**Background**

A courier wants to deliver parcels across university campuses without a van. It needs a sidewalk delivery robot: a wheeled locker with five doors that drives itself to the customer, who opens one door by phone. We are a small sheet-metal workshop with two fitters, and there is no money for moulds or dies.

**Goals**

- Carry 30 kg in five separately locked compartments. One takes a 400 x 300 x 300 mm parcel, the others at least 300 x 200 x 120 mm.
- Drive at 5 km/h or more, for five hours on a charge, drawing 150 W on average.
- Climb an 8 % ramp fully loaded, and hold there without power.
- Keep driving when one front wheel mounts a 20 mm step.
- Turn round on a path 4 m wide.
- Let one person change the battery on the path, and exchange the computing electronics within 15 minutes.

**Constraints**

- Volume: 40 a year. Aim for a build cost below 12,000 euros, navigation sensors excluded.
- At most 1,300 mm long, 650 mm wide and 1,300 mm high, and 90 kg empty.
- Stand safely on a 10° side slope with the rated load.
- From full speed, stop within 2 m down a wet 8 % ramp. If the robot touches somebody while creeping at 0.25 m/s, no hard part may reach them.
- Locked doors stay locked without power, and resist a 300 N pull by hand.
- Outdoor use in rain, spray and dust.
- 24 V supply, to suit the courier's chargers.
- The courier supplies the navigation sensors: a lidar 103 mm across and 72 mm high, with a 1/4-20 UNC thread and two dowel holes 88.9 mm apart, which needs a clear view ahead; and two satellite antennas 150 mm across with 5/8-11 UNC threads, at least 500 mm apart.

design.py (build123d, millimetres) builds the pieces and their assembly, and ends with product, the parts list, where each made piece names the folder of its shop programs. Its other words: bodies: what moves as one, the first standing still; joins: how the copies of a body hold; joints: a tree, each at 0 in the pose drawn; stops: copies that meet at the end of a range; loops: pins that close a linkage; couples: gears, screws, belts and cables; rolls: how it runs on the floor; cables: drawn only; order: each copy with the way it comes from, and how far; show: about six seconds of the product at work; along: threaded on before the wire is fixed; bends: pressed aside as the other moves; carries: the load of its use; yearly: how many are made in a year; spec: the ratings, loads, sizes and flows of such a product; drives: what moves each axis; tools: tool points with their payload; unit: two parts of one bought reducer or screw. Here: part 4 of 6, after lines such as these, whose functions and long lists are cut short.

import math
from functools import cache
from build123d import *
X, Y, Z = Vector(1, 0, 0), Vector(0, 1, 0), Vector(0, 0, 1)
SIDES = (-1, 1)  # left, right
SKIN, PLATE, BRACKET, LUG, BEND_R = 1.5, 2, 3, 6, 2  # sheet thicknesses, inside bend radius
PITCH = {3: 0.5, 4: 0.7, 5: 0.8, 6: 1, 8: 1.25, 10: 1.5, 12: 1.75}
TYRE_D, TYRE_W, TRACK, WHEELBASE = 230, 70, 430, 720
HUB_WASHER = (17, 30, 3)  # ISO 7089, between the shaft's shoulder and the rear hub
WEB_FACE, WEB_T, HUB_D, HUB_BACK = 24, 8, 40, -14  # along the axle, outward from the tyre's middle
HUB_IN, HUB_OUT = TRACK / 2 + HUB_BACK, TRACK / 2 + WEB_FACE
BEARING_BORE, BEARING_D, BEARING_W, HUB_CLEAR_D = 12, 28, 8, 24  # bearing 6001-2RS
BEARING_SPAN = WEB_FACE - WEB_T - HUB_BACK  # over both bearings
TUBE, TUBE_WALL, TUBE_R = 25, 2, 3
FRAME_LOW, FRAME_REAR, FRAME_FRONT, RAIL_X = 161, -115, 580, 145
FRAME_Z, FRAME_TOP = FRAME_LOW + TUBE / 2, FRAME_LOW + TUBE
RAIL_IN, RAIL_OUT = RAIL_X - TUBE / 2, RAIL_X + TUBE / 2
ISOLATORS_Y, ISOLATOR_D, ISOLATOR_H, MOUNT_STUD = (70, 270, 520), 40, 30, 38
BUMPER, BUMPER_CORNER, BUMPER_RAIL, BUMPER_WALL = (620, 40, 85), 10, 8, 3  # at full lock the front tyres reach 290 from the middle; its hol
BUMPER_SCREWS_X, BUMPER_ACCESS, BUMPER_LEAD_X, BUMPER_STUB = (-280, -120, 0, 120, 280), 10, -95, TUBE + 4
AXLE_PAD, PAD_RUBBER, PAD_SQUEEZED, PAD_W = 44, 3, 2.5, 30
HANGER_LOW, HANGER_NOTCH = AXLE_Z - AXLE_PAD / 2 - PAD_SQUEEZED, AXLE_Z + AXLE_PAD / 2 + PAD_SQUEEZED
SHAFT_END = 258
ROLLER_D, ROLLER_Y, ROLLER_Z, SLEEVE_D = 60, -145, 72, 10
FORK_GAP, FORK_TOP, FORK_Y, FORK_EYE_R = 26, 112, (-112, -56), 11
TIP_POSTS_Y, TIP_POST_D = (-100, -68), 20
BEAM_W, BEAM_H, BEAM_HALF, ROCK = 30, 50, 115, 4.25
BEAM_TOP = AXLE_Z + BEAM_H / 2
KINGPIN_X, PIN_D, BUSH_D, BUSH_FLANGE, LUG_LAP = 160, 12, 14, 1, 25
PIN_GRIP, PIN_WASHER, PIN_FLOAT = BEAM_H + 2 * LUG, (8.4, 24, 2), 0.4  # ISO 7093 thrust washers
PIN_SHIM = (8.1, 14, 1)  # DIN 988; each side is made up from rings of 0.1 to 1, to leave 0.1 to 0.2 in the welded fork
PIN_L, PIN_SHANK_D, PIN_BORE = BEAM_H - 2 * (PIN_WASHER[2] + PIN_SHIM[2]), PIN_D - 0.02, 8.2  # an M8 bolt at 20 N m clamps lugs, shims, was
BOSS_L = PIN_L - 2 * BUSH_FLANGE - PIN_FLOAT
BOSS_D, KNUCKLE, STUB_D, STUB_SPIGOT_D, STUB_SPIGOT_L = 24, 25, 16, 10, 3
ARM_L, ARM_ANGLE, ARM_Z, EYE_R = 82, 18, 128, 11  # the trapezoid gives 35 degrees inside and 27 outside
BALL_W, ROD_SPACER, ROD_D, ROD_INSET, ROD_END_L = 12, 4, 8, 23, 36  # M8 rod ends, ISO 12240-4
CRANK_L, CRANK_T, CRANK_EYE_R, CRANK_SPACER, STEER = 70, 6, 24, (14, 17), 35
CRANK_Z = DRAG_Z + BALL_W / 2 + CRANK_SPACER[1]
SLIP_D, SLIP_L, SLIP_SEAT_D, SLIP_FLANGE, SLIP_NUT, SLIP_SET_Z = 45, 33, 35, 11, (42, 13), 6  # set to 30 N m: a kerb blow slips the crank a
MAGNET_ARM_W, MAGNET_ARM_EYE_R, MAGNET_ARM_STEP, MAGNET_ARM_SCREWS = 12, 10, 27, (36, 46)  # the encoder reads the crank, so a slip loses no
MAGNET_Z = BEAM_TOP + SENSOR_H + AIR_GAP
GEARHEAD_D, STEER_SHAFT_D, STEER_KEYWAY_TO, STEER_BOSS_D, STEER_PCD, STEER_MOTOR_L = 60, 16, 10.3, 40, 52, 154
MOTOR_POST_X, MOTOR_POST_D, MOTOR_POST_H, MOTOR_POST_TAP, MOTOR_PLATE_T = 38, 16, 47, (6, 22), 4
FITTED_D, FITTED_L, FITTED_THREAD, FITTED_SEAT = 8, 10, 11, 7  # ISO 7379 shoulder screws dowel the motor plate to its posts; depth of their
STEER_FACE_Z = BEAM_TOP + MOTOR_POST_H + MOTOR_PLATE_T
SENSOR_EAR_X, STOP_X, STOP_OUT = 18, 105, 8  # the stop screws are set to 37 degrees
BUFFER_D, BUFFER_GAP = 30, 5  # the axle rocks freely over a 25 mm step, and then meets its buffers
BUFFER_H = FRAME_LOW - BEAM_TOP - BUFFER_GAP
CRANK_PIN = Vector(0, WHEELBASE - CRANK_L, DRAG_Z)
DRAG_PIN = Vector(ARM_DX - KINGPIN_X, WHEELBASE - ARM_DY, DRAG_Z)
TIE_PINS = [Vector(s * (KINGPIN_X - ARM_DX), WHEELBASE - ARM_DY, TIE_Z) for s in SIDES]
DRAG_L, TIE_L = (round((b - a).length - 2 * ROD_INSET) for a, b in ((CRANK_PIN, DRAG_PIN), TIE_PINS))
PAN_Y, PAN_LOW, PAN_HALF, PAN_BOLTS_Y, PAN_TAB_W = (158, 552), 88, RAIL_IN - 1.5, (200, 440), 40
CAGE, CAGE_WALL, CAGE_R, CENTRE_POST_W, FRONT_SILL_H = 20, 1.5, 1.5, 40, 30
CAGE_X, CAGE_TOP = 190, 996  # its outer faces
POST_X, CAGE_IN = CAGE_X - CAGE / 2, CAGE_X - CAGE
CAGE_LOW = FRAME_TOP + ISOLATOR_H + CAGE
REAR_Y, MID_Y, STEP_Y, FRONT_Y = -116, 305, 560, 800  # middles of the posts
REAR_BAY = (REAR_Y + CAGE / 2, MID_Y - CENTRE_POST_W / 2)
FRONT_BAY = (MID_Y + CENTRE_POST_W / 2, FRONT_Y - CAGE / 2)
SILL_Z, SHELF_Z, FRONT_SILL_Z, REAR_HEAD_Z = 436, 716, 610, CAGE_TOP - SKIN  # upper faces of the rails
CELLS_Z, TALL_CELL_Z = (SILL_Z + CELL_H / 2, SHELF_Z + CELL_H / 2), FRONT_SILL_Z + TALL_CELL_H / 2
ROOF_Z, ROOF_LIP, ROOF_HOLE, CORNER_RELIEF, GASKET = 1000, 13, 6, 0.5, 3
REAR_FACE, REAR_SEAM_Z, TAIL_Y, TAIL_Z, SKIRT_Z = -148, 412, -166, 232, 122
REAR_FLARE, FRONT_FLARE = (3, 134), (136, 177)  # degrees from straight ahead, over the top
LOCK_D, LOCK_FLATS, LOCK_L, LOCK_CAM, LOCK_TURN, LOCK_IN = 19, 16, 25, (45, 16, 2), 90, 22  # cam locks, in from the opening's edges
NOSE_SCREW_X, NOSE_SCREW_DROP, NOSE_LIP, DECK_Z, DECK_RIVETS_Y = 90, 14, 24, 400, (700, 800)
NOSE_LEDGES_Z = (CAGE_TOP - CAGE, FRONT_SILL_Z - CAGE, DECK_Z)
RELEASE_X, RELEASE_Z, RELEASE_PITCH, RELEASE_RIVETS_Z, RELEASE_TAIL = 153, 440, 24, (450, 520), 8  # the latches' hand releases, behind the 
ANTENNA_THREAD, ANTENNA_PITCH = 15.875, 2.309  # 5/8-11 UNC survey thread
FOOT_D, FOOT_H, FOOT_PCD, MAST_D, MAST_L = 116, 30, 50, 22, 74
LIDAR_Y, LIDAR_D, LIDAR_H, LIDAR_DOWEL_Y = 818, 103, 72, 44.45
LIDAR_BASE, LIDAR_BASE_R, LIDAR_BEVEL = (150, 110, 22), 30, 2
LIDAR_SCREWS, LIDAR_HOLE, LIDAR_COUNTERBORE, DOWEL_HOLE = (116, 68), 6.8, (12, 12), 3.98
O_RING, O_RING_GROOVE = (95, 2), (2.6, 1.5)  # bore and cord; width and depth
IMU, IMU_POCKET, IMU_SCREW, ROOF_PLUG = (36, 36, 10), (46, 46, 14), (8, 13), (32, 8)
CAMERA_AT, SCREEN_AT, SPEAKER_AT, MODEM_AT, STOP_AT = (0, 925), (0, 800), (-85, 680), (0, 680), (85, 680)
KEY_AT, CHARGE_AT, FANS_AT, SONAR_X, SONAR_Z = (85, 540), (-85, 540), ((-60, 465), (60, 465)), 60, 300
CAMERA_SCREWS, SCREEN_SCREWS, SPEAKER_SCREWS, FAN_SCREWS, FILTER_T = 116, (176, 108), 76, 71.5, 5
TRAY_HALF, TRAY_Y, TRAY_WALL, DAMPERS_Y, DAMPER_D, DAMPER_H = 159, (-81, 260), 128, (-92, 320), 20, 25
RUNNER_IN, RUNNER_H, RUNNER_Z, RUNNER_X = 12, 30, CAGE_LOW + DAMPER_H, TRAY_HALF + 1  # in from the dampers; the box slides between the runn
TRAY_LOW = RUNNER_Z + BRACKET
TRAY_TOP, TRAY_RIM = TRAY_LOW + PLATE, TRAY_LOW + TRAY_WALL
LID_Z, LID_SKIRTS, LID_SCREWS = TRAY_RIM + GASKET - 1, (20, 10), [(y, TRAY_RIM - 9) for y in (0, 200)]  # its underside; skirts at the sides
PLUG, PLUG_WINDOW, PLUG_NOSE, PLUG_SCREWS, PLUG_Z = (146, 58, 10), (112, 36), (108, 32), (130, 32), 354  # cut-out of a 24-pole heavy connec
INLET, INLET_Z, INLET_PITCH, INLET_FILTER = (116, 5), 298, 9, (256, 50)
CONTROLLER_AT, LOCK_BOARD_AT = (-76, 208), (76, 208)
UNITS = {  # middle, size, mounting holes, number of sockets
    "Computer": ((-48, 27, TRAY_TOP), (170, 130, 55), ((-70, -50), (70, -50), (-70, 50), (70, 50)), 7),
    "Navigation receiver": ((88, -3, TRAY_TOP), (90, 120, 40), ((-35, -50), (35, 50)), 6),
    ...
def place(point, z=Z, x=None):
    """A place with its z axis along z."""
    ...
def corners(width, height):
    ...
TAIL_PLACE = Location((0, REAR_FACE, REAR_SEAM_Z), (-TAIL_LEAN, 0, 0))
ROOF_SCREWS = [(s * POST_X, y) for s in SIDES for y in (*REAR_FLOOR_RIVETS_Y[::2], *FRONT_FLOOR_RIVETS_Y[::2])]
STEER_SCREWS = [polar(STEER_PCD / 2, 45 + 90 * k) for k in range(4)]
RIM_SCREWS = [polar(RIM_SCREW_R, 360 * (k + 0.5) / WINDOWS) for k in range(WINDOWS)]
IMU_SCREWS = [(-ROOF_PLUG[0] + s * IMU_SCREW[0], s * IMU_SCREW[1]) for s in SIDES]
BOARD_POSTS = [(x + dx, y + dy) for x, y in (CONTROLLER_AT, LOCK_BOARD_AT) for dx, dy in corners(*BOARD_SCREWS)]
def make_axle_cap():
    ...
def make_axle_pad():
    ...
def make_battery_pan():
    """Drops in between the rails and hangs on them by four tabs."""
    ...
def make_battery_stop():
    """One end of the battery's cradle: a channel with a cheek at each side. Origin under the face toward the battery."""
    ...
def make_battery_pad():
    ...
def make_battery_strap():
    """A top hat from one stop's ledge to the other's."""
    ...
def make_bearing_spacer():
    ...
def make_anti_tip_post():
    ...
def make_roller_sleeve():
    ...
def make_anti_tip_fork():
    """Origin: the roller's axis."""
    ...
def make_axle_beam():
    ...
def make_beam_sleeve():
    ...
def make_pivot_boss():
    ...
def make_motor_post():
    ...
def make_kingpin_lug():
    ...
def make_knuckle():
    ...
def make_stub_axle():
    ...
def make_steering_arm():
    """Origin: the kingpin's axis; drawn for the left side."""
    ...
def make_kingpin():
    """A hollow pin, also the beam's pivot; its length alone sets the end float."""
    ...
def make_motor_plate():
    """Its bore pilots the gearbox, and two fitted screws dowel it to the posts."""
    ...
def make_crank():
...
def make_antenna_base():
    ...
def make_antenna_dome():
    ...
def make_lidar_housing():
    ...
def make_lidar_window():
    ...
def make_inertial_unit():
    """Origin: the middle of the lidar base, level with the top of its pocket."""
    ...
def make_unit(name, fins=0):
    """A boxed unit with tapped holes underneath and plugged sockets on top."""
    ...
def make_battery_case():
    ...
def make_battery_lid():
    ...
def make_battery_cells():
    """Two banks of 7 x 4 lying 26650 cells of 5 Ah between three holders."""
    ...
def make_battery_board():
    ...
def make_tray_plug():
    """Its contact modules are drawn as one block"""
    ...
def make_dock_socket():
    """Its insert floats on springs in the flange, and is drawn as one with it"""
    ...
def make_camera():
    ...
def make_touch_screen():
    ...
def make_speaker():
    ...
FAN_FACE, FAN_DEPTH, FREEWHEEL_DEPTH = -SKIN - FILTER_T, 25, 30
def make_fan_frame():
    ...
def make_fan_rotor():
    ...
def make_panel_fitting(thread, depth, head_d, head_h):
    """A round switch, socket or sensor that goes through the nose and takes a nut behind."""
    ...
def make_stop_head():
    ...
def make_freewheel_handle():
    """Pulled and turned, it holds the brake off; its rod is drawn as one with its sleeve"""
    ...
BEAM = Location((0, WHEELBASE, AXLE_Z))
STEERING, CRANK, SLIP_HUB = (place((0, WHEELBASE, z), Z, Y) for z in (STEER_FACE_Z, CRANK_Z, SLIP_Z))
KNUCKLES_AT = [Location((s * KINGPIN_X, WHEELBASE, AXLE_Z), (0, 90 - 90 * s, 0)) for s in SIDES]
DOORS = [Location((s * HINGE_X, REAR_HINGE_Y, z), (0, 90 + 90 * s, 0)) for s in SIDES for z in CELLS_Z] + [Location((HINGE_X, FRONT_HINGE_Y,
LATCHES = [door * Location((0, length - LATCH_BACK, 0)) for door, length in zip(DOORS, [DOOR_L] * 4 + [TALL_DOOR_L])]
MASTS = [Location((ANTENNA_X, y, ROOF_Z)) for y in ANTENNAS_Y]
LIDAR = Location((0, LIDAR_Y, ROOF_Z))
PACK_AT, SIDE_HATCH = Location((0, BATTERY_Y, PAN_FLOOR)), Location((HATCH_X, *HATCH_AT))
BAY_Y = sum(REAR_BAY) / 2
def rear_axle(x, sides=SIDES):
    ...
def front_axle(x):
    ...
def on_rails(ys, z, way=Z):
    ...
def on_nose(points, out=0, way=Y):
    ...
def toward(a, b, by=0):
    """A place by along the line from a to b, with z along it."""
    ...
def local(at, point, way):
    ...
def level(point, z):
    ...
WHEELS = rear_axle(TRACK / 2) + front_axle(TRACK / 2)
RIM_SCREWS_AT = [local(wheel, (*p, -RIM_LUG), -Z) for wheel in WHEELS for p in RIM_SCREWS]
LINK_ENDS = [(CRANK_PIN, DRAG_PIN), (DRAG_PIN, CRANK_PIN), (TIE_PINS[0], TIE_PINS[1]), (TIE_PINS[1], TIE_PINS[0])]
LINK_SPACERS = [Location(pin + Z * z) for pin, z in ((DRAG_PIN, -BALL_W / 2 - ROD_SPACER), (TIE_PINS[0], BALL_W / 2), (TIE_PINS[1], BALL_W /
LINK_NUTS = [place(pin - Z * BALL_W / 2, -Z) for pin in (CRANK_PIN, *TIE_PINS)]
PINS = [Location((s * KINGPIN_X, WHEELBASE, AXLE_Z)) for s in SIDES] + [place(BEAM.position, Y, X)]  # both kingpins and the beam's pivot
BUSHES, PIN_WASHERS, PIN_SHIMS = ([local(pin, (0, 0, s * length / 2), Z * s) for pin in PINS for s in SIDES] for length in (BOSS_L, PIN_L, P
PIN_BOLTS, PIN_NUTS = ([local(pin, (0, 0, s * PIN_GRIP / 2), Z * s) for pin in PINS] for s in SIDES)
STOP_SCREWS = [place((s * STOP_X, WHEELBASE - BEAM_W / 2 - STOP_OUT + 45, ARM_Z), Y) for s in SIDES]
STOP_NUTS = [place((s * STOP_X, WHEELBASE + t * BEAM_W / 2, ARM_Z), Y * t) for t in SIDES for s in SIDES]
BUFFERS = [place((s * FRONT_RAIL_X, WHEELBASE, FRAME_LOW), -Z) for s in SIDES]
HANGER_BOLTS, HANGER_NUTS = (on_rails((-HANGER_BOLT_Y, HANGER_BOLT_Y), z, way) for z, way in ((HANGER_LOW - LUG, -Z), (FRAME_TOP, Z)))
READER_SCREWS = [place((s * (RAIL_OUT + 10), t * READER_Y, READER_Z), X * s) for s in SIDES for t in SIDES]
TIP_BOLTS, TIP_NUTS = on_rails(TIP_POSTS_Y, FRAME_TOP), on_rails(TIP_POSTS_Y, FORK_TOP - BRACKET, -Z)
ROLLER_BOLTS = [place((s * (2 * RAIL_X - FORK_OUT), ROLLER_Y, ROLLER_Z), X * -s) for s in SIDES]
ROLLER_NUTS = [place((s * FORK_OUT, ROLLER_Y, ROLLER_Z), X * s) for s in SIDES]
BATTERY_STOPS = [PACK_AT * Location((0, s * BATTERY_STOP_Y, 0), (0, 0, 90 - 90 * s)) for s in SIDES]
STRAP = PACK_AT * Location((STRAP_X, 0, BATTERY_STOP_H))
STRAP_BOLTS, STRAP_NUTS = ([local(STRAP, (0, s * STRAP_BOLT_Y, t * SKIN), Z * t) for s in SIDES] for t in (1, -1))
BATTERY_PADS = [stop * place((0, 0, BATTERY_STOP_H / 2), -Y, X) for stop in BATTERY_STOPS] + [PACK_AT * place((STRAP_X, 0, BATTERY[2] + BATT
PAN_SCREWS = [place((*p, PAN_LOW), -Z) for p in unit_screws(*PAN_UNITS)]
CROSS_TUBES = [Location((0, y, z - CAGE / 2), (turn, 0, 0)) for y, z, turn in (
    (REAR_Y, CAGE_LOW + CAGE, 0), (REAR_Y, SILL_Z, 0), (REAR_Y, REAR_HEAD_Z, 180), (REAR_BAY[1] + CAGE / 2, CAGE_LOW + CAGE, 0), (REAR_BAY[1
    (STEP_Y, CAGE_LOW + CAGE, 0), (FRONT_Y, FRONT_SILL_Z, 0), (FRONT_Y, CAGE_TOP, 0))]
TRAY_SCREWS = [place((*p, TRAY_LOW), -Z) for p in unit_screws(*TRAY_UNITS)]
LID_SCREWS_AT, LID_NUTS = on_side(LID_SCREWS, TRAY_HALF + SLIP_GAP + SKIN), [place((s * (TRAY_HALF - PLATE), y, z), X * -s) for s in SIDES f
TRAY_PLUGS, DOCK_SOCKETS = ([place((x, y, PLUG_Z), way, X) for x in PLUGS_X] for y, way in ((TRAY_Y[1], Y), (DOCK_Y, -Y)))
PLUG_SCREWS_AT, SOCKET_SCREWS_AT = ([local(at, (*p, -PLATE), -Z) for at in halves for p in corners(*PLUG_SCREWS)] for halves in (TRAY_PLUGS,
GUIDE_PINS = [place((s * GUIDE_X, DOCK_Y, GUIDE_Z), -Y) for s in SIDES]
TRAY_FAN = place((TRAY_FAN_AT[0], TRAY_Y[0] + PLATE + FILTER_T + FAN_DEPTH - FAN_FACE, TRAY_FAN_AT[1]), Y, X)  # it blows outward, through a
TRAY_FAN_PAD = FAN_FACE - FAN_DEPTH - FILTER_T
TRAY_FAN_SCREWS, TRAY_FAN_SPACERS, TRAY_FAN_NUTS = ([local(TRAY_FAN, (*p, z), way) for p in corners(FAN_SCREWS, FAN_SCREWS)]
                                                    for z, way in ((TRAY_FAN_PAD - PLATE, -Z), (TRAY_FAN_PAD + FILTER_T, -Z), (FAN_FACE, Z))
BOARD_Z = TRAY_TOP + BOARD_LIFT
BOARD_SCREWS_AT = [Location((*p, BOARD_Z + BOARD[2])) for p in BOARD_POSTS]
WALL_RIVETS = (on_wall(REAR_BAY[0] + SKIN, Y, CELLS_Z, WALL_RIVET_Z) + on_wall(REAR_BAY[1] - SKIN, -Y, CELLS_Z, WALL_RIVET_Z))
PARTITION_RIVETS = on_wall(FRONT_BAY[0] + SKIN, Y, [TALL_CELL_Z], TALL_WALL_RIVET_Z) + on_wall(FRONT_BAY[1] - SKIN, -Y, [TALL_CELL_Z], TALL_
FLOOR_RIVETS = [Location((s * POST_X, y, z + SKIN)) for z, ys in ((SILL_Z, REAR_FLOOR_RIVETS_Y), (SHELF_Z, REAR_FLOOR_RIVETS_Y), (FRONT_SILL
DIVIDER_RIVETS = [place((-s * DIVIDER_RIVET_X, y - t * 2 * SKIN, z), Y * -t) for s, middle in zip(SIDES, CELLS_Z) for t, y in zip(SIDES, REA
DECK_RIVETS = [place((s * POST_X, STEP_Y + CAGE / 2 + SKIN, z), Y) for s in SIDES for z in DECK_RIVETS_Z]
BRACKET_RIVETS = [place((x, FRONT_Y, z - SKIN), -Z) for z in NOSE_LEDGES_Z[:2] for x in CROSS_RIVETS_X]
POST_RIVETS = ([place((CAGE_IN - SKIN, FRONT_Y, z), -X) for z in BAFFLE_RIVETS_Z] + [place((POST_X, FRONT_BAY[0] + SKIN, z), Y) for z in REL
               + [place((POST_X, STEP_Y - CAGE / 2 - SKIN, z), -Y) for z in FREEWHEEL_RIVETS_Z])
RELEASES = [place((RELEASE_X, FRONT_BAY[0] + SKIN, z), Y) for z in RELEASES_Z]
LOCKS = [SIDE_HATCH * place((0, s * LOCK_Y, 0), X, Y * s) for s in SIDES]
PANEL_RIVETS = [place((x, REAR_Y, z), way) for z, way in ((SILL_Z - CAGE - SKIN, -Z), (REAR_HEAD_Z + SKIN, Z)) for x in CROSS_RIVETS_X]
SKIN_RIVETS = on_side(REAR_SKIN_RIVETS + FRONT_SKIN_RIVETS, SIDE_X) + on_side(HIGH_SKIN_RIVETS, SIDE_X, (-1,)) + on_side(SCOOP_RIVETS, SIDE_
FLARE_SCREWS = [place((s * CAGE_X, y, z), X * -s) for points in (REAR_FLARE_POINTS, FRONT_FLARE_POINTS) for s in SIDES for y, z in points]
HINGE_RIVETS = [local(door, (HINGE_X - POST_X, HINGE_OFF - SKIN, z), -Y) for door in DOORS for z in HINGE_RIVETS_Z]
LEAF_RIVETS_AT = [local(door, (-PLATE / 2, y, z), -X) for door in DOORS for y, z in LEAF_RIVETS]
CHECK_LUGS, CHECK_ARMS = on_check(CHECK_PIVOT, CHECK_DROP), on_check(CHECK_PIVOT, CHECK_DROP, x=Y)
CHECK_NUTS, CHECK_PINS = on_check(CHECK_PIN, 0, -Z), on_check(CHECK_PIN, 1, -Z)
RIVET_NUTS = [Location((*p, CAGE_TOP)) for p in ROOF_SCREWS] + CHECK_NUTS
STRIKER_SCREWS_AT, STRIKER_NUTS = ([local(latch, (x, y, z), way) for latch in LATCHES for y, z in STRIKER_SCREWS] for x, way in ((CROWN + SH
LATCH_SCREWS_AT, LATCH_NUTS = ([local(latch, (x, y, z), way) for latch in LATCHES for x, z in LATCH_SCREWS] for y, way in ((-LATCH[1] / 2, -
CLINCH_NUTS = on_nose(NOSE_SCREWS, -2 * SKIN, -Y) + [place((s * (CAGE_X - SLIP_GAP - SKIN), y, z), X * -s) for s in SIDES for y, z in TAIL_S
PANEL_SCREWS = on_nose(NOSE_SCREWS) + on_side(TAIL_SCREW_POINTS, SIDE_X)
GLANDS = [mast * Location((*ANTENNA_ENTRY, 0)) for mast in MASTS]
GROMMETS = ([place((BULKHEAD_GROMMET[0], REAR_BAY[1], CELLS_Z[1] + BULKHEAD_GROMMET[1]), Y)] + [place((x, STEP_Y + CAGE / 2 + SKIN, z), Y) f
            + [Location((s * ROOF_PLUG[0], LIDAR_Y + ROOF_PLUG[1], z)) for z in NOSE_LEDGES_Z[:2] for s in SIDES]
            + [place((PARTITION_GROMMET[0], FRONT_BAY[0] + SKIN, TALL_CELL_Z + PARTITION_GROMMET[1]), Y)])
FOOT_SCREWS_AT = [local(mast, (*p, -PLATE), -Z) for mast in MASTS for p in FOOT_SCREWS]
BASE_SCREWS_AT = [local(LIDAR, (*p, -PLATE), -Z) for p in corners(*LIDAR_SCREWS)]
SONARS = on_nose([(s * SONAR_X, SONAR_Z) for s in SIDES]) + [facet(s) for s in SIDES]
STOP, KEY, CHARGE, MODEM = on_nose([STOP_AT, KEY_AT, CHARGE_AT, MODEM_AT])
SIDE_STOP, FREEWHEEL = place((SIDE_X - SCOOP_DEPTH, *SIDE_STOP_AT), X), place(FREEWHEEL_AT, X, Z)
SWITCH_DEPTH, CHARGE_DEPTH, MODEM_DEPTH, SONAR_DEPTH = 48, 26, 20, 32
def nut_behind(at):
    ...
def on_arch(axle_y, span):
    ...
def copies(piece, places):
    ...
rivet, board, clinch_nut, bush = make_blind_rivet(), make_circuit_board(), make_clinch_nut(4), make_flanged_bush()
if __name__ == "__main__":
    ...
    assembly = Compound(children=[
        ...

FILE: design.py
        *copies(make_axle_pad(), [at for z in (HANGER_LOW, HANGER_NOTCH - PAD_SQUEEZED) for at in on_rails([0], z - (PAD_RUBBER - PAD_SQUEEZED) / 2)]),  # Axle pad
        *copies(make_axle_cap(), on_rails([0], HANGER_LOW - LUG)),  # Axle cap
        *copies(make_hex_bolt(8, 120), HANGER_BOLTS),  # Hanger bolt
        *copies(make_locknut(8), HANGER_NUTS),  # Hanger locknut
        *copies(make_encoder_ring(), rear_axle(RAIL_OUT + 1)),  # Wheel encoder ring
        *copies(make_encoder_reader(), rear_axle(RAIL_OUT)),  # Wheel encoder reader
        *copies(make_cap_screw(3, 16), READER_SCREWS),  # Reader screw, thread lock
        # Rear wheels
        *copies(make_key(WHEEL_KEY), rear_axle(0)),  # Wheel key
        *copies(make_washer(*HUB_WASHER), rear_axle(HUB_IN - HUB_WASHER[2])),  # Hub washer
        *copies(make_rear_rim(), WHEELS[:2]),  # Rear rim
        *copies(make_rim_ring(), WHEELS),  # Rim ring
        *copies(make_cap_screw(8, 20), RIM_SCREWS_AT),  # Rim screw, thread lock
        *copies(make_tyre(), WHEELS),  # Tyre
        *copies(make_washer(13, 24, 2.5), rear_axle(HUB_OUT)),  # Wheel washer
        *copies(make_locknut(12), rear_axle(HUB_OUT + 2.5)),  # Rear wheel locknut
        # Anti-tip rollers
        *copies(make_anti_tip_post(), on_rails(TIP_POSTS_Y, FORK_TOP)),  # Anti-tip post
        *copies(make_anti_tip_fork(), on_rails([ROLLER_Y], ROLLER_Z)),  # Anti-tip fork
        *copies(make_hex_bolt(8, 90), TIP_BOLTS),  # Fork bolt
        *copies(make_locknut(8), TIP_NUTS),  # Fork locknut
        *copies(make_roller(), on_rails([ROLLER_Y], ROLLER_Z, X)),  # Anti-tip roller
        *copies(make_roller_sleeve(), [at * Location((0, 0, -FORK_GAP / 2)) for at in on_rails([ROLLER_Y], ROLLER_Z, X)]),  # Roller sleeve
        *copies(make_hex_bolt(6, 40), ROLLER_BOLTS),  # Roller bolt
        *copies(make_locknut(6), ROLLER_NUTS),  # Roller locknut
        # Front axle
        BEAM * make_axle_beam(),  # Axle beam-1
        PINS[2] * Location((0, 0, -BOSS_L / 2)) * make_pivot_boss(),  # Pivot boss-1
        *copies(make_kingpin_lug(), [at * Location((0, 0, z)) for at in KNUCKLES_AT for z in (BEAM_H / 2, -BEAM_H / 2 - LUG)]),  # Kingpin lug
        *copies(make_motor_post(), [Location((s * MOTOR_POST_X, WHEELBASE, BEAM_TOP)) for s in SIDES]),  # Motor post
        *copies(make_knuckle(), KNUCKLES_AT),  # Knuckle
        *copies(make_stub_axle(), front_axle(KINGPIN_X + KNUCKLE / 2)),  # Stub axle
        *copies(make_steering_arm(), [Location((s * KINGPIN_X, WHEELBASE, ARM_Z), (0, 90 + 90 * s, 0)) for s in SIDES]),  # Steering arm
        *copies(bush, BUSHES),  # Flanged bush
        *copies(make_kingpin(), [pin * Location((0, 0, -PIN_L / 2)) for pin in PINS]),  # Kingpin
        *copies(make_washer(*PIN_WASHER), PIN_WASHERS),  # Kingpin washer
        *copies(make_washer(*PIN_SHIM), PIN_SHIMS),  # Kingpin shim
        *copies(make_hex_bolt(8, 80), PIN_BOLTS),  # Kingpin bolt
        *copies(make_locknut(8), PIN_NUTS),  # Kingpin locknut
        *copies(make_beam_sleeve(), STOP_NUTS[2:]),  # Beam sleeve
        *copies(make_set_screw(6, 45), STOP_SCREWS),  # Steering stop screw
        *copies(make_thin_nut(6), STOP_NUTS),  # Stop screw nut
        *copies(make_mount_stud(BUFFER_D, 8, MOUNT_STUD), BUFFERS),  # Axle buffer stud
        *copies(make_mount_rubber(BUFFER_D, BUFFER_H), BUFFERS),  # Axle buffer
        *copies(make_locknut(8), [local(at, (0, 0, -TUBE), -Z) for at in BUFFERS]),  # Buffer locknut
        # Front wheels
        *copies(make_front_rim(), WHEELS[2:]),  # Front rim
        *copies(make_bearing_inner(), front_axle(HUB_IN) + front_axle(HUB_IN + BEARING_SPAN - BEARING_W)),  # Wheel bearing inner
        *copies(make_bearing_outer(), front_axle(HUB_IN) + front_axle(HUB_IN + BEARING_SPAN - BEARING_W)),  # Wheel bearing outer
        *copies(make_bearing_spacer(), front_axle(HUB_IN + BEARING_W)),  # Bearing spacer
        *copies(make_locknut(10), front_axle(HUB_IN + BEARING_SPAN)),  # Front wheel locknut
        *copies(make_hub_cap(), front_axle(HUB_OUT)),  # Hub cap
        # Steering
        Location((0, WHEELBASE, BEAM_TOP + MOTOR_POST_H)) * make_motor_plate(),  # Motor plate-1
        STEERING * make_steering_gearbox(),  # Steering gearbox-1
        STEERING * make_steering_motor(),  # Steering motor-1
        STEERING * make_steering_shaft(),  # Steering shaft-1
        STEERING * make_key(STEER_KEY),  # Crank key-1
        *copies(make_button_screw(5, 12), [local(STEERING, (*p, -MOTOR_PLATE_T), -Z) for p in STEER_SCREWS]),  # Gearbox screw, thread lock
        *copies(make_fitted_screw(), [Location((s * MOTOR_POST_X, WHEELBASE, STEER_FACE_Z)) for s in SIDES]),  # Motor plate screw, thread lock
        SLIP_HUB * make_slip_hub(),  # Slip hub-1
        CRANK * Location((0, 0, CRANK_T)) * make_slip_hub_nut(),  # Slip hub nut-1
        CRANK * make_crank(),  # Crank-1
        local(SLIP_HUB, (0, STEER_SHAFT_D / 2 + 12, SLIP_SET_Z), Y) * make_set_screw(5, 12),  # Crank set screw, thread lock-1
        CRANK * make_magnet_arm(),  # Magnet arm-1
        *copies(make_button_screw(4, 20), [local(CRANK, (-r, 0, MAGNET_Z - CRANK_Z), -Z) for r in MAGNET_ARM_SCREWS]),  # Magnet arm screw, thread lock
        Location((0, WHEELBASE, BEAM_TOP)) * make_steering_sensor(),  # Steering encoder-1
        Location((0, WHEELBASE, MAGNET_Z)) * make_sensor_magnet(),  # Steering encoder magnet-1
        *copies(make_tapping_screw(2.9, 6.5), [Location((s * SENSOR_EAR_X, WHEELBASE, BEAM_TOP + 2)) for s in SIDES]),  # Encoder screw, thread lock
        toward(CRANK_PIN, DRAG_PIN, ((DRAG_PIN - CRANK_PIN).length - DRAG_L) / 2) * make_drag_link(),  # Drag link-1
        toward(*TIE_PINS, ((TIE_PINS[1] - TIE_PINS[0]).length - TIE_L) / 2) * make_tie_rod(),  # Tie rod-1
        *copies(make_rod_end(), [place(a, Z, b - a) for a, b in LINK_ENDS]),  # Rod end
        *copies(make_rod_end_ball(), [Location(a) for a, b in LINK_ENDS]),  # Rod end ball
        *copies(make_thin_nut(8), [toward(a, b, ROD_END_L) * Rotation(0, 0, 30) for a, b in LINK_ENDS]),  # Rod jam nut
        *copies(make_rod_spacer(), LINK_SPACERS),  # Rod spacer
        Location(CRANK_PIN + Z * BALL_W / 2) * make_crank_spacer(),  # Crank spacer-1
        Location(level(CRANK_PIN, CRANK_Z + CRANK_T)) * make_hex_bolt(8, 50),  # Crank bolt-1
        Location(level(TIE_PINS[1], ARM_Z + LUG / 2)) * make_hex_bolt(8, 35),  # Link bolt-1
        Location(DRAG_PIN + Z * BALL_W / 2) * make_hex_bolt(8, 50),  # Long link bolt-1
        *copies(make_locknut(8), LINK_NUTS),  # Link locknut
        # Battery and power electrics
        Location((0, 0, PAN_LOW)) * make_battery_pan(),  # Battery pan-1
        *copies(make_hex_bolt(6, 35), on_rails(PAN_BOLTS_Y, FRAME_TOP + SKIN)),  # Pan bolt
        *copies(make_locknut(6), on_rails(PAN_BOLTS_Y, FRAME_LOW, -Z)),  # Pan locknut
        *copies(make_battery_stop(), BATTERY_STOPS),  # Battery stop
        *copies(make_battery_pad(), BATTERY_PADS),  # Battery pad
        *copies(make_hex_bolt(6, 16), STRAP_BOLTS),  # Strap bolt, thread lock
        *copies(make_clinch_nut(6), STRAP_NUTS),  # Strap nut
        PACK_AT * make_battery_case(),  # Battery case-1
        PACK_AT * make_battery_lid(),  # Battery lid-1
        PACK_AT * make_battery_cells(),  # Battery cells-1
        PACK_AT * make_battery_board(),  # Battery management board-1
        STRAP * make_battery_strap(),  # Battery strap-1
        Location(UNITS["Traction driver"][0]) * make_unit("Traction driver", 7),  # Traction driver-1
        Location(UNITS["Steering driver"][0]) * make_unit("Steering driver", 6),  # Steering driver-1
        Location(UNITS["Contactor"][0]) * make_unit("Contactor"),  # Contactor-1
        Location(UNITS["Fuse box"][0]) * make_unit("Fuse box"),  # Fuse box-1
        *copies(make_button_screw(4, 8), PAN_SCREWS + TRAY_SCREWS),  # Unit screw, thread lock
        # Cage
        *copies(make_mount_rubber(ISOLATOR_D, ISOLATOR_H - 2, 8, 12, (ISOLATOR_H,)), on_rails(ISOLATORS_Y, FRAME_TOP)),  # Isolator
        *copies(make_mount_plate(ISOLATOR_D, 8, 12), on_rails(ISOLATORS_Y, FRAME_TOP + ISOLATOR_H, -Z)),  # Isolator plate
        *copies(make_mount_stud(ISOLATOR_D, 8, MOUNT_STUD), on_rails(ISOLATORS_Y, FRAME_TOP)),  # Isolator stud
        *copies(make_locknut(8), on_rails(ISOLATORS_Y, FRAME_LOW, -Z)),  # Body locknut
        *copies(make_hex_bolt(8, 30), on_rails(ISOLATORS_Y, CAGE_LOW)),  # Isolator bolt, thread lock
        *copies(make_base_rail(), on_rails([0], CAGE_LOW - CAGE / 2)),  # Base rail
        *copies(make_cage_sleeve(), on_rails(ISOLATORS_Y, CAGE_LOW)),  # Cage sleeve
        *copies(make_small_cage_sleeve(), on_rails(DAMPERS_Y, CAGE_LOW)),  # Small cage sleeve
        *copies(make_cross_tube(), CROSS_TUBES),  # Cross tube
        *copies(make_rear_post(), [Location((s * POST_X, REAR_Y, 0)) for s in SIDES]),  # Rear post
        Location((-POST_X, MID_Y, 0)) * make_left_centre_post(),  # Left centre post-1
        Location((POST_X, MID_Y, 0)) * make_right_centre_post(),  # Right centre post-1
        *copies(make_step_post(), [Location((s * POST_X, STEP_Y, 0)) for s in SIDES]),  # Step post
        Location((-POST_X, FRONT_Y, 0)) * make_left_front_post(),  # Left front post-1
        Location((POST_X, FRONT_Y, 0)) * make_right_front_post(),  # Right front post-1
        *copies(make_shelf_rail(), [Location((s * POST_X, 0, z - CAGE / 2)) for s in SIDES for z in (SILL_Z, SHELF_Z)]),  # Shelf rail
        *copies(make_front_sill(), [Location((s * POST_X, 0, FRONT_SILL_Z - FRONT_SILL_H / 2)) for s in SIDES]),  # Front sill
        *copies(make_rear_roof_rail(), [Location((s * POST_X, 0, CAGE_TOP - CAGE / 2)) for s in SIDES]),  # Rear roof rail
        *copies(make_front_roof_rail(), [Location((s * POST_X, 0, CAGE_TOP - CAGE / 2)) for s in SIDES]),  # Front roof rail
        # Electronics box
        *copies(make_mount_stud(DAMPER_D, 6, 30), on_rails(DAMPERS_Y, CAGE_LOW)),  # Damper stud
        *copies(make_mount_rubber(DAMPER_D, DAMPER_H - 2, 6, 12, (DAMPER_H,)), on_rails(DAMPERS_Y, CAGE_LOW)),  # Damper
        *copies(make_mount_plate(DAMPER_D, 6, 12), on_rails(DAMPERS_Y, CAGE_LOW + DAMPER_H, -Z)),  # Damper plate
        *copies(make_locknut(6), on_rails(DAMPERS_Y, CAGE_LOW - CAGE, -Z)),  # Damper locknut
        *copies(make_tray_runner(), [Location((s * RAIL_X, sum(DAMPERS_Y) / 2, RUNNER_Z), (0, 0, 90 - 90 * s)) for s in SIDES]),  # Tray runner
        *copies(make_button_screw(6, 12), on_rails(DAMPERS_Y[1:], TRAY_LOW)),  # Runner screw, thread lock
        Location((0, 0, 0)) * make_dock_plate(),  # Dock plate-1
        *copies(make_dock_socket(), DOCK_SOCKETS),  # Dock socket
        *copies(make_button_screw(4, 8), SOCKET_SCREWS_AT),  # Socket screw, thread lock
        *copies(make_guide_pin(), GUIDE_PINS),  # Guide pin
        *copies(make_button_screw(6, 12), [local(at, (0, 0, -PLATE), -Z) for at in GUIDE_PINS]),  # Guide screw, thread lock
        Location((0, 0, TRAY_LOW)) * make_electronics_tray(),  # Electronics tray-1
        Location((0, 0, TRAY_LOW)) * make_tray_handle(),  # Tray handle-1
        *copies(make_button_screw(6, 12), on_rails(DAMPERS_Y[:1], TRAY_TOP)),  # Tray screw, thread lock
        place((0, TRAY_Y[1], INLET_Z), Y, X) * make_tray_filter(),  # Tray filter-1
        Location((0, 0, LID_Z)) * make_tray_lid(),  # Tray lid-1
        Location((0, 0, LID_Z)) * make_lid_gasket(),  # Lid gasket-1
        *copies(clinch_nut, LID_NUTS),  # Lid nut
        *copies(make_button_screw(4, 8), LID_SCREWS_AT),  # Lid screw, thread lock
        *copies(make_tray_plug(), TRAY_PLUGS),  # Tray plug
        *copies(make_button_screw(4, 8), PLUG_SCREWS_AT),  # Plug screw, thread lock
        Location(UNITS["Computer"][0]) * make_unit("Computer", 16),  # Computer-1
        Location(UNITS["Navigation receiver"][0]) * make_unit("Navigation receiver"),  # Navigation receiver-1
        Location(UNITS["Router"][0]) * make_unit("Router"),  # Router-1
        Location(UNITS["Converter"][0]) * make_unit("Converter", 10),  # Converter-1
        *copies(make_standoff(), [Location((*p, TRAY_LOW)) for p in BOARD_POSTS]),  # Board standoff
        Location((*CONTROLLER_AT, BOARD_Z)) * board,  # Vehicle controller board-1
        Location((*LOCK_BOARD_AT, BOARD_Z)) * board,  # Lock board-1
        *copies(make_button_screw(3, 6), BOARD_SCREWS_AT),  # Board screw, thread lock
        # Compartments
        *copies(make_back_wall(), [Location((0, REAR_BAY[0], CELLS_Z[0])), Location((0, REAR_BAY[0], CELLS_Z[1]), (0, 180, 0))]),  # Back wall
        Location((0, REAR_BAY[1] - SKIN, CELLS_Z[0])) * make_lower_bulkhead(),  # Lower bulkhead-1
        Location((0, REAR_BAY[1] - SKIN, CELLS_Z[1])) * make_upper_bulkhead(),  # Upper bulkhead-1
        Location((0, FRONT_BAY[0], TALL_CELL_Z)) * make_centre_partition(),  # Centre partition-1
        Location((0, FRONT_BAY[1] - SKIN, TALL_CELL_Z)) * make_front_partition(),  # Front partition-1
        *copies(make_shelf(), [Location((0, 0, z)) for z in (SILL_Z, SHELF_Z)]),  # Shelf
        Location((0, 0, FRONT_SILL_Z)) * make_front_floor(),  # Front floor-1
        *copies(make_divider(), [Location((0, BAY_Y, z), (0, 0, turn)) for z, turn in zip(CELLS_Z, (0, 180))]),  # Divider
        Location((0, 0, DECK_Z)) * make_splash_deck(),  # Splash deck-1
        *copies(make_nose_bracket(), [Location((0, FRONT_Y, z)) for z in NOSE_LEDGES_Z[:2]]),  # Nose bracket
        Location((CAGE_IN, 0, 0)) * make_nose_baffle(),  # Nose baffle-1
        Location((0, FRONT_BAY[0], 0)) * make_release_bracket(),  # Release bracket-1
        *copies(make_release_knob(), RELEASES),  # Release knob
        *copies(make_thin_nut(8), map(nut_behind, RELEASES)),  # Release nut
        Location((0, 0, 0)) * make_freewheel_bracket(),  # Freewheel bracket-1
        FREEWHEEL * make_freewheel_handle(),  # Freewheel handle-1
        nut_behind(FREEWHEEL) * make_thin_nut(12, 17, 4),  # Handle nut-1
        *copies(rivet, WALL_RIVETS),  # Wall rivet
        *copies(rivet, PARTITION_RIVETS),  # Partition rivet
        *copies(rivet, FLOOR_RIVETS),  # Floor rivet
        *copies(rivet, DIVIDER_RIVETS),  # Divider rivet

        *copies(rivet, DECK_RIVETS + BRACKET_RIVETS + POST_RIVETS),  # Bracket rivet
        *copies(make_grommet(), GROMMETS),  # Grommet
        # Doors
        *copies(make_door(), DOORS[:4]),  # Door
        DOORS[4] * make_tall_door(),  # Tall door-1
        *copies(make_door_seal(), DOORS[:4]),  # Door seal
        DOORS[4] * make_tall_door_seal(),  # Tall door seal-1
        *copies(make_door_stiffener(), LATCHES[:4]),  # Door stiffener
        LATCHES[4] * make_tall_door_stiffener(),  # Tall door stiffener-1
        *copies(make_striker(), LATCHES),  # Striker
        *copies(make_striker_shim(), LATCHES),  # Striker shim
        *copies(clinch_nut, STRIKER_NUTS),  # Striker nut
        *copies(make_button_screw(4, 8), STRIKER_SCREWS_AT),  # Striker screw, thread lock
        *copies(make_hinge_post_leaf(), DOORS),  # Hinge post leaf
        *copies(make_hinge_door_leaf(), DOORS),  # Hinge door leaf
        *copies(rivet, HINGE_RIVETS),  # Hinge rivet
        *copies(make_flush_rivet(), LEAF_RIVETS_AT),  # Leaf rivet
        *copies(make_check_lug(), CHECK_LUGS),  # Check lug
        *copies(make_check_arm(), CHECK_ARMS),  # Check arm
        *copies(make_check_rivet(), CHECK_LUGS),  # Check rivet
        *copies(make_check_pin(), CHECK_PINS),  # Check pin, thread lock
        *copies(make_latch_case(), LATCHES),  # Latch case
        *copies(make_latch_hook(), LATCHES),  # Latch hook
        *copies(make_latch_spacer(), LATCHES),  # Latch spacer
        *copies(clinch_nut, LATCH_NUTS),  # Latch nut
        *copies(make_button_screw(4, 25), LATCH_SCREWS_AT),  # Latch screw, thread lock
        # Skins
        *copies(make_rear_skin(), [Location((s * (CAGE_X + SKIN / 2), 0, 0)) for s in SIDES]),  # Rear skin
        Location((-CAGE_X - SKIN / 2, 0, 0)) * make_left_front_skin(),  # Left front skin-1
        Location((CAGE_X + SKIN / 2, 0, 0)) * make_right_front_skin(),  # Right front skin-1
        SIDE_HATCH * make_side_hatch(),  # Side hatch-1
        SIDE_HATCH * make_hatch_liner(),  # Hatch liner-1
        SIDE_HATCH * make_hatch_seal(),  # Hatch seal-1
        *copies(make_lock_barrel(), LOCKS),  # Lock barrel
        *copies(make_lock_plug(), LOCKS),  # Lock plug
        *copies(make_thin_nut(LOCK_D, 22, 3), [local(at, (0, 0, -2 * SKIN), -Z) for at in LOCKS]),  # Lock nut
        *copies(rivet, SKIN_RIVETS),  # Skin rivet
        *copies(make_rear_flare(), on_arch(0, REAR_FLARE)),  # Rear flare
        *copies(make_front_flare(), on_arch(WHEELBASE, FRONT_FLARE)),  # Front flare
        *copies(make_tapping_screw(4.2, 13), FLARE_SCREWS),  # Flare screw
        Location((0, REAR_FACE, 0)) * make_rear_panel(),  # Rear panel-1
        *copies(rivet, PANEL_RIVETS),  # Panel rivet
        TAIL_PLACE * make_service_panel(),  # Service panel-1
        Location((0, 0, 0)) * make_nose(),  # Nose-1
        *copies(clinch_nut, CLINCH_NUTS),  # Clinch nut
        *copies(make_security_screw(4, 8), PANEL_SCREWS),  # Panel screw, thread lock
        # On the nose
        *copies(make_camera(), on_nose([CAMERA_AT])),  # Camera
        *copies(make_camera_window(), on_nose([CAMERA_AT])),  # Camera window
        *copies(make_button_screw(4, 12), on_nose(CAMERA_HOLES, BRACKET)),  # Camera screw
        *copies(make_touch_screen(), on_nose([SCREEN_AT])),  # Touch screen
        *copies(make_speaker(), on_nose([SPEAKER_AT])),  # Speaker
        *copies(make_button_screw(4, 8), on_nose(SCREEN_HOLES + SPEAKER_HOLES)),  # Module screw, thread lock
        *copies(make_fan_filter(), [*on_nose(FANS_AT, -SKIN - FILTER_T), TRAY_FAN * Location((0, 0, TRAY_FAN_PAD))]),  # Fan filter
        *copies(make_fan_frame(), [*on_nose(FANS_AT), TRAY_FAN]),  # Fan frame
        *copies(make_fan_rotor(), [*on_nose(FANS_AT), TRAY_FAN]),  # Fan rotor
        *copies(make_washer(4.3, 8, FILTER_T), on_nose(FAN_HOLES, FAN_FACE) + TRAY_FAN_SPACERS),  # Fan spacer
        *copies(make_button_screw(4, 40), on_nose(FAN_HOLES) + TRAY_FAN_SCREWS),  # Fan screw
        *copies(make_locknut(4), on_nose(FAN_HOLES, FAN_FACE - FAN_DEPTH, -Y) + TRAY_FAN_NUTS),  # Fan locknut
        *copies(make_panel_fitting(22, SWITCH_DEPTH, 30, 11), (STOP, SIDE_STOP)),  # Emergency stop button
        *copies(make_stop_head(), (STOP, SIDE_STOP)),  # Emergency stop head
        KEY * make_panel_fitting(22, SWITCH_DEPTH, 29, 12),  # Key switch-1
        *copies(make_thin_nut(22, 27, 5), map(nut_behind, (STOP, KEY, SIDE_STOP))),  # Switch nut
        CHARGE * make_panel_fitting(20, CHARGE_DEPTH, 26, 9),  # Charge socket-1
        nut_behind(CHARGE) * make_thin_nut(20, 24, 4),  # Socket nut-1
        MODEM * make_panel_fitting(12, MODEM_DEPTH, 46, 14),  # Cellular antenna-1
        nut_behind(MODEM) * make_thin_nut(12, 17, 4),  # Antenna nut-1
        *copies(make_panel_fitting(18, SONAR_DEPTH, 23, 2), SONARS),  # Ultrasonic sensor
        *copies(make_thin_nut(18, 22, 4), map(nut_behind, SONARS)),  # Sensor nut
        # Roof
        Location((0, 0, ROOF_Z)) * make_roof(),  # Roof-1
        *copies(make_roof_gasket(), [Location((s * POST_X, 0, CAGE_TOP)) for s in SIDES]),  # Roof gasket
        *copies(make_roof_end_gasket(), [Location((0, y, CAGE_TOP)) for y in (REAR_Y, FRONT_Y)]),  # Roof end gasket
        *copies(make_rivet_nut(), RIVET_NUTS),  # Rivet nut
        *copies(make_washer(5.3, 10, 1), [Location((*p, CAGE_TOP + 1)) for p in ROOF_SCREWS]),  # Roof washer
        *copies(make_security_screw(5, 16), [Location((*p, ROOF_Z)) for p in ROOF_SCREWS]),  # Roof screw, thread lock
        *copies(make_cable_gland(), GLANDS),  # Cable gland
        *copies(make_thin_nut(12, 15, 2.8), [local(at, (0, 0, -PLATE), -Z) for at in GLANDS]),  # Gland nut
        *copies(make_antenna_foot(), MASTS),  # Antenna foot
        *copies(make_antenna_mast(), [mast * Location((0, 0, FOOT_H)) for mast in MASTS]),  # Antenna mast
        *copies(make_antenna_base(), [mast * Location((0, 0, FOOT_H + MAST_L)) for mast in MASTS]),  # Antenna base
        *copies(make_antenna_dome(), [mast * Location((0, 0, FOOT_H + MAST_L)) for mast in MASTS]),  # Antenna dome
        *copies(make_button_screw(5, 10), FOOT_SCREWS_AT + BASE_SCREWS_AT),  # Mount screw, thread lock
        LIDAR * make_lidar_base(),  # Lidar base-1
        LIDAR * Location((0, 0, LIDAR_BASE[2] - O_RING_GROOVE[1] + O_RING[1] / 2)) * make_o_ring(),  # Lidar O-ring-1
        LIDAR * Location((0, 0, LIDAR_BASE[2])) * make_lidar_housing(),  # Lidar-1
        LIDAR * Location((0, 0, LIDAR_BASE[2])) * make_lidar_window(),  # Lidar window-1
        *copies(make_dowel(), [LIDAR * Location((0, s * LIDAR_DOWEL_Y, LIDAR_BASE[2] - 5)) for s in SIDES]),  # Lidar dowel
        local(LIDAR, (0, 0, LIDAR_COUNTERBORE[1]), -Z) * make_lidar_screw(),  # Lidar screw-1
        LIDAR * Location((0, 0, IMU_POCKET[2])) * make_inertial_unit(),  # Inertial unit-1
        *copies(make_cap_screw(3, 16), [local(LIDAR, (*p, IMU_POCKET[2] - IMU[2]), -Z) for p in IMU_SCREWS]),  # Inertial unit screw, thread lock
    ])


# ======== The product

RED, BLACK = "#c4222c paint", "black paint"
STEEL, SHEET, PROFILE, BILLET, STAINLESS = "mild steel S235", "aluminium 5052-H32", "aluminium 6063-T6", "aluminium 6061-T6", "stainless steel 304"


def made(material, finish, *names, **more):
    return {name: {"folder": name.lower().replace(" ", "_").replace("-", "_"), "material": material, "finish": finish, **more} for name in names}


def standard(size, *names, **more):
    return {name: {"bought": size, **more} for name in names}


def unit(sold_as, **parts):
    """The parts of one bought unit, each as (material, finish, grams, threads...)."""
    return {name.replace("__", "-").replace("_", " "): {"bought": sold_as, "material": material, "finish": finish, "grams": grams, **({"threads": threads} if threads else {})}
            for name, (material, finish, grams, *threads) in parts.items()}


def thread(male, d, start, end, pitch=None):
    return {"male": male, "d": d, "pitch": pitch or PITCH[d], "from": list(start), "to": list(end)}


def tapped(d, points, depth, z=0):
    return [thread(False, d, (*p, z), (*p, z + depth)) for p in points]


def axial(male, d, start, end, pitch=None):
    return thread(male, d, (0, 0, start), (0, 0, end), pitch)


def boxed(name, sold_as, finish, grams):
    return unit(sold_as, **{name: ("aluminium", finish, grams, *tapped(4, UNITS[name][2], 9))})


def half_shaft_threads():
    return axial(True, 12, HUB_OUT - 1, SHAFT_END), axial(False, 6, SHAFT_END, SHAFT_END - 13)


def panel_nut(name, d, pitch, height, grams):
    return unit(f"panel nut M{d} x {pitch}", **{name: ("brass", "nickel", grams, axial(False, d, 0, height, pitch))})


PIECES = {
    **made(STEEL, BLACK, "Side rail", "Rear member", "Cross member", "Front rail", "Pivot hanger", "Battery strap", "Anti-tip fork", "Bumper post", "Bumper beam", "Tail hanger"),
    **made(STEEL, "zinc steel", "Axle cap", "Axle beam", "Pivot boss", "Kingpin lug", "Motor post", "Steering arm", "Motor plate"),
    **made("structural steel S355", "zinc steel", "Knuckle", "Stub axle"),
    **made("stainless steel 420", "stainless steel", "Kingpin"),
    **made("stainless steel 303", "stainless steel", "Bearing spacer", "Roller sleeve", "Rod spacer", "Crank spacer", "Guide pin"),
    **made(STAINLESS, "stainless steel", "Tie rod", "Drag link", "Striker", "Striker shim", "Frame sleeve", "Small frame sleeve", "Beam sleeve", "Check arm"),
    **made(STAINLESS, "stainless steel", "Crank", threads=tapped(4, [(-r, 0) for r in MAGNET_ARM_SCREWS], CRANK_T)),
    **made(BILLET, "aluminium", "Anti-tip post", "Magnet arm"),
    **made(BILLET, BLACK, "Axle hanger", "Lidar base"),
    **made(BILLET, BLACK, "Antenna foot", threads=[axial(False, 12, 0, FOOT_H)]),
    **made(BILLET, "aluminium", "Antenna mast", threads=[axial(True, 12, -20, -3.5), axial(True, ANTENNA_THREAD, MAST_L + 4.5, MAST_L + 18, ANTENNA_PITCH)]),
    **made(PROFILE, "aluminium", "Base rail", "Cross tube", "Rear post", "Left centre post", "Right centre post", "Step post", "Left front post", "Right front post",
           "Shelf rail", "Front sill", "Rear roof rail", "Front roof rail", "Cage sleeve", "Small cage sleeve"),
    **made(SHEET, "aluminium", "Back wall", "Lower bulkhead", "Upper bulkhead", "Centre partition", "Front partition", "Shelf", "Front floor", "Divider", "Splash deck", "Nose bracket", "Electronics tray",
           "Tray runner", "Tray lid", "Latch spacer", "Nose baffle", "Release bracket", "Freewheel bracket", "Dock plate", "Tray handle"),
    **made(SHEET, BLACK, "Battery pan", "Battery stop"),
    **made(SHEET, RED, "Door", "Tall door", "Door stiffener", "Check lug", "Rear skin", "Left front skin", "Right front skin", "Side hatch", "Hatch liner", "Rear panel", "Service panel", "Nose", "Roof"),
    **made("PA12", RED, "Shroud", "Rear flare", "Front flare"),
    **made("foam", "black foam", "Door seal", "Tall door seal", "Roof gasket", "Roof end gasket", "Hatch seal", "Lid gasket", "Fan filter", "Tray filter", "Battery pad"),
    **made("rubber EPDM", "black rubber", "Axle pad"),
    **made("acrylic", "clear", "Camera window"),
    **made("FR4", "green", "Vehicle controller board", "Lock board"),
    **made(SHEET, RED, "Tall door stiffener"),
    **unit("scooter transaxle: gearbox 22:1 with differential, 24 V 350 W 3000 rpm suppressed motor, spring-applied brake 4 N m with hand release and its switch",
           Left_gear_case=("aluminium A380", "dark grey paint", 900), Right_gear_case=("aluminium A380", "dark grey paint", 600),
           Motor_stator=("steel and ferrite", BLACK, 1900), Motor_rotor=("steel and copper", "copper", 1500),
           Brake_body=("steel", "zinc steel", 820), Brake_disc=("steel with linings", "black", 80),
           Countershaft=("steel", "steel", 250), Differential=("steel", "steel", 650),
           Left_half__shaft=("steel", "steel", 600, *half_shaft_threads()), Right_half__shaft=("steel", "steel", 310, *half_shaft_threads()),
           Half__shaft_bearing=("bearing steel", "steel", 39), Countershaft_bearing=("bearing steel", "steel", 12), Motor_bearing=("bearing steel", "steel", 19),
           Shaft_seal=("rubber NBR", "black rubber", 7)),
    **unit("planetary gear motor 60 mm, 24 V 40 W, 300:1, 10 rpm, 20 N m, gears for 44 N m, shouldered shaft 16 in two ball bearings for 900 N radial, sealed, suppressed",
           Steering_gearbox=("steel", "steel", 1050, *tapped(5, STEER_SCREWS, 10)), Steering_motor=("steel", BLACK, 900), Steering_shaft=("steel", "steel", 105)),
    **unit("friction torque limiter 45 x 33, rustproof, bore 16 with keyway, 10 to 50 N m, set to 30",
           Slip_hub=("stainless steel", "stainless steel", 240, axial(True, SLIP_SEAT_D, SLIP_FLANGE + CRANK_T, SLIP_L, 1.5), thread(False, 5, (0, SLIP_D / 2, SLIP_SET_Z), (0, STEER_SHAFT_D / 2, SLIP_SET_Z))),
           Slip_hub_nut=("stainless steel", "stainless steel", 45, axial(False, SLIP_SEAT_D, 0, SLIP_NUT[1], 1.5))),
    **unit("absolute magnetic encoder, 12 bit, 5 V, with centring peg and its magnet", Steering_encoder=("PA6", "black plastic", 12), Steering_encoder_magnet=("neodymium", "nickel", 0.5)),
    **unit("magnetic encoder ring and reader 41, bore 20, 1024 pulses, 5 V", Wheel_encoder_ring=("steel", "steel", 95), Wheel_encoder_reader=("aluminium", "black plastic", 30)),
    **unit("flat-free scooter tyre 230 x 70", Tyre=("rubber", "#3a3a3a rubber", 1100)),
    **unit("outer half of a split scooter rim for a 230 x 70 tyre, bore 17 with keyway", Rear_rim=("aluminium A356", "aluminium", 460, *tapped(8, RIM_SCREWS, WEB_FACE - WEB_T + 2))),
    **unit("outer half of a split scooter rim for a 230 x 70 tyre, for two bearings 6001", Front_rim=("aluminium A356", "aluminium", 425, *tapped(8, RIM_SCREWS, WEB_FACE - WEB_T + 2))),
    **unit("inner half of a split scooter rim for a 230 x 70 tyre", Rim_ring=("aluminium A356", "aluminium", 215)),
    **standard("push-in hub cap for a 28 mm bore", "Hub cap", material="PP", finish="silver plastic", grams=3, flexible=True),
    **unit("anti-tip roller 60 x 22, bore 10", Anti__tip_roller=("PA6", "dark grey plastic", 60)),
    **unit("maintenance-free rod end ISO 12240-4, M8 female, sealed", Rod_end=("zinc steel", "zinc steel", 33, thread(False, 8, (ROD_END_L, 0, 0), (ROD_END_L - 16, 0, 0))), Rod_end_ball=("bearing steel", "chrome", 10)),
    **unit("flanged composite bush 12 x 14 x 12, flange 20, bronze-backed, PTFE-lined, runs dry", Flanged_bush=("bronze with PTFE", "bronze", 4.9)),
    **unit("parallel key DIN 6885 A 5 x 5 x 25", Wheel_key=("steel C45", "steel", 5)),
    **standard("parallel key DIN 6885 A 5 x 5 x 25", "Crank key", material="steel C45", finish="steel", grams=5),
    **unit("polyurethane rubber buffer 30 x 16, 90 Shore A, stud M8 x 38", Axle_buffer=("rubber", "black rubber", 12), Axle_buffer_stud=("zinc steel", "zinc steel", 26, axial(True, 8, 0, -MOUNT_STUD))),
    **unit("anti-vibration bobbin 40 x 30, chloroprene, M8 x 38 stud and M8 x 12 female", Isolator=("rubber", "black rubber", 37), Isolator_plate=("zinc steel", "zinc steel", 23, axial(False, 8, 0, 12)),
           Isolator_stud=("zinc steel", "zinc steel", 34, axial(True, 8, 0, -MOUNT_STUD))),
    **unit("anti-vibration bobbin 20 x 25, chloroprene, M6 x 30 stud and M6 female", Damper=("rubber", "black rubber", 7), Damper_stud=("zinc steel", "zinc steel", 11, axial(True, 6, 0, -30)),
           Damper_plate=("zinc steel", "zinc steel", 8, axial(False, 6, 0, 12))),
    **unit("continuous hinge 256, anodised aluminium, with 0.7 N m opening spring", Hinge_post_leaf=(SHEET, BLACK, 38), Hinge_door_leaf=(SHEET, BLACK, 32)),
    **unit("shoulder screw M5 x 13, shoulder 7 x 4, low head", **{"Check pin, thread lock": ("stainless steel", "stainless steel", 5, axial(True, 5, 0, -13))}),
    **unit("shoulder screw 8 x 10, M6, ISO 7379, 12.9, zinc flake",
           **{"Motor plate screw, thread lock": ("alloy steel 12.9", "zinc steel", 11, axial(True, 6, -FITTED_L - 2.6, -FITTED_L - FITTED_THREAD))}),
    **unit("cam lock 19 x 25, cam 45, keyed alike, weatherproof", Lock_barrel=("zinc", "chrome", 25, axial(True, LOCK_D, 0, -LOCK_L, 1)), Lock_plug=("brass and steel", "chrome", 42)),
    **unit("pull knob with its Bowden cable, M8 sleeve", Release_knob=("stainless steel", "red plastic", 14, axial(True, 8, 0, -RELEASE_TAIL))),
    **unit("twist-lock T handle with its Bowden cable, M12 x 1 sleeve", Freewheel_handle=("stainless steel", "yellow plastic", 45, axial(True, 12, 0, -14, 1))),
    **unit("modular docking plug for a 112 x 36 cut-out, keyed, with 16 A, signal, data and coaxial contacts", Tray_plug=("PA6", "grey plastic", 170, *tapped(4, corners(*PLUG_SCREWS), 9))),
    **unit("modular docking socket for a 112 x 36 cut-out, keyed, floats 1.5 each way, with seal and 16 A, signal, data and coaxial contacts",
           Dock_socket=("PA6", "black plastic", 110, *tapped(4, corners(*PLUG_SCREWS), 9))),
    **unit("safety edge 620 x 40 x 85 with square ends, active from end to end, on its rail, IP65, trips within 5, gives 70, two NC contacts 24 V 1 A",
           Bumper_rail=("aluminium", "aluminium", 520, *tapped(4, [(x, 0) for x in BUMPER_SCREWS_X], BUMPER_RAIL)), Bumper=("rubber EPDM", "black rubber", 490)),
    **unit("solenoid cabinet latch 12 V 2 A, pulse release, holds 1500 N, with ejector spring, position switch and hand release",
           Latch_case=("zinc steel", "zinc steel", 135), Latch_hook=("steel", "steel", 9)),
    **unit("sealed lithium-ion battery pack 24 V 40 Ah, IP67, with BMS protection and thermistor",
           Battery_case=("aluminium", "aluminium", 800), Battery_lid=("aluminium", BLACK, 430), Battery_cells=("lithium cells", "#5a9bd5 plastic", 5900), Battery_management_board=("FR4", "green", 110)),
    **boxed("Computer", "fanless vehicle computer 12 V 45 W with CAN, USB and Ethernet", "dark grey paint", 1600),
    **boxed("Navigation receiver", "dual-antenna GNSS receiver 12 V 4 W with odometer input", "#2a5aa0 paint", 450),
    **boxed("Router", "cellular router with gigabit PoE switch, 12 V 6 W", BLACK, 260),
    **boxed("Converter", "DC-DC converter 24 V to 12 V 15 A with fused outlets", "aluminium", 420),
    **boxed("Traction driver", "sealed brushed motor driver 24 V 50 A, IP65, with brake output and CAN", BLACK, 520),
    **boxed("Steering driver", "sealed brushed motor driver 24 V 10 A, IP65, with CAN", BLACK, 140),
    **boxed("Contactor", "sealed three-pole DC contactor, 100 A and twice 20 A, with an auxiliary NO contact, coil 12 V 0.4 A, with suppressor", "grey plastic", 450),
    **boxed("Fuse box", "sealed fuse box with 60 A main fuse, three 10 A fuses and a negative bar", "black plastic", 260),
    **unit("GNSS survey antenna 150 mm, 5/8-11 UNC, TNC", Antenna_base=("aluminium", "light grey paint", 280, axial(False, ANTENNA_THREAD, 0, 21, ANTENNA_PITCH)), Antenna_dome=("ASA", "white plastic", 120)),
    **unit("16-line lidar 103 x 72, 8 W, PoE", Lidar=("aluminium", "#2c3032 paint", 760, axial(False, 6.35, 0, 8, 1.27)), Lidar_window=("PC", "#14282a plastic", 70)),
    **unit("socket cap screw 1/4-20 UNC x 5/8, thread lock", Lidar_screw=("stainless steel", "stainless steel", 6, axial(True, 6.35, 0, -16, 1.27))),
    **unit("inertial measurement unit 5 V", Inertial_unit=("aluminium", "orange paint", 25)),
    **unit("stereo depth camera, USB, 3 W", Camera=("aluminium", BLACK, 150, *tapped(4, [(s * CAMERA_SCREWS / 2, 0) for s in SIDES], -9, -SKIN))),
    **unit("7 inch outdoor touch screen 12 V 7 W with gasket", Touch_screen=("glass and aluminium", "#101418 plastic", 600, *tapped(4, corners(*SCREEN_SCREWS), -9, -SKIN))),
    **unit("waterproof speaker 66 mm, 4 ohm, 5 W", Speaker=("steel", "black plastic", 110, *tapped(4, [(s * SPEAKER_SCREWS / 2, 0) for s in SIDES], -8, -SKIN))),
    **unit("axial fan 80 x 80 x 25, 12 V 2 W", Fan_frame=("PBT", "black plastic", 44), Fan_rotor=("PBT", "dark grey plastic", 30)),
    **unit("emergency stop mushroom switch 22 mm, IP65, twist to release, two NC contacts 24 V 3 A", Emergency_stop_button=("PA6", "yellow plastic", 42, axial(True, 22, 0, -14, 1.5)), Emergency_stop_head=("PA6", "red plastic", 14)),
    **unit("key switch 22 mm, 24 V 10 A", Key_switch=("zinc", "chrome", 70, axial(True, 22, 0, -14, 1.5))),
    **unit("charge socket GX20-3 with cap, 10 A", Charge_socket=("zinc", "chrome", 30, axial(True, 20, 0, -14, 1))),
    **unit("cellular puck antenna 46 mm", Cellular_antenna=("ASA", "black plastic", 45, axial(True, 12, 0, -14, 1))),
    **unit("ultrasonic range sensor M18, 5 V, IP67", Ultrasonic_sensor=("PBT", "black plastic", 22, axial(True, 18, 0, -14, 1))),
    **panel_nut("Switch nut", 22, 1.5, 5, 10), **panel_nut("Socket nut", 20, 1, 4, 6), **panel_nut("Antenna nut", 12, 1, 4, 5), **panel_nut("Sensor nut", 18, 1, 4, 6),
    **panel_nut("Gland nut", 12, 1.5, 2.8, 2), **panel_nut("Handle nut", 12, 1, 4, 5), **panel_nut("Lock nut", LOCK_D, 1, 3, 3),
    **unit("pin-Torx security button screw M4 x 8, stainless", **{"Panel screw, thread lock": ("stainless steel", RED, 1.2, axial(True, 4, 0, -8))}),
    **unit("pin-Torx security button screw M5 x 16, stainless", **{"Roof screw, thread lock": ("stainless steel", "stainless steel", 3.2, axial(True, 5, 0, -16))}),
    **unit("blind rivet nut M5, flat head, sheet 0.5-3, steel", Rivet_nut=("zinc steel", "zinc steel", 2, axial(False, 5, -6.5, -12))),
    **standard("rubber grommet for a 16 mm hole, 16 x 12, 1.5 mm panel", "Grommet", material="rubber", finish="black rubber", grams=1.4, flexible=True),
    **standard("tube end plug or cap, plug for tube 25 x 25 x 1-2.5", "Tube end plug", material="polyethylene", finish="black plastic", grams=3.7),
    **standard("round spacer M4 x 5, bore 4.3, outside 8, nylon", "Fan spacer", material="PA6", finish="white plastic", grams=0.2),
    **standard("GLAND M12", "Cable gland", finish="black plastic"), **standard("ORING 95x2", "Lidar O-ring", material="rubber EPDM"),
    **standard("blind rivet 4 x 8, dome, aluminium, grip 3 to 5", "Wall rivet", "Partition rivet", "Floor rivet", "Divider rivet", "Bracket rivet", "Hinge rivet", "Panel rivet",
               material="aluminium", finish="aluminium", grams=0.7, set=True),
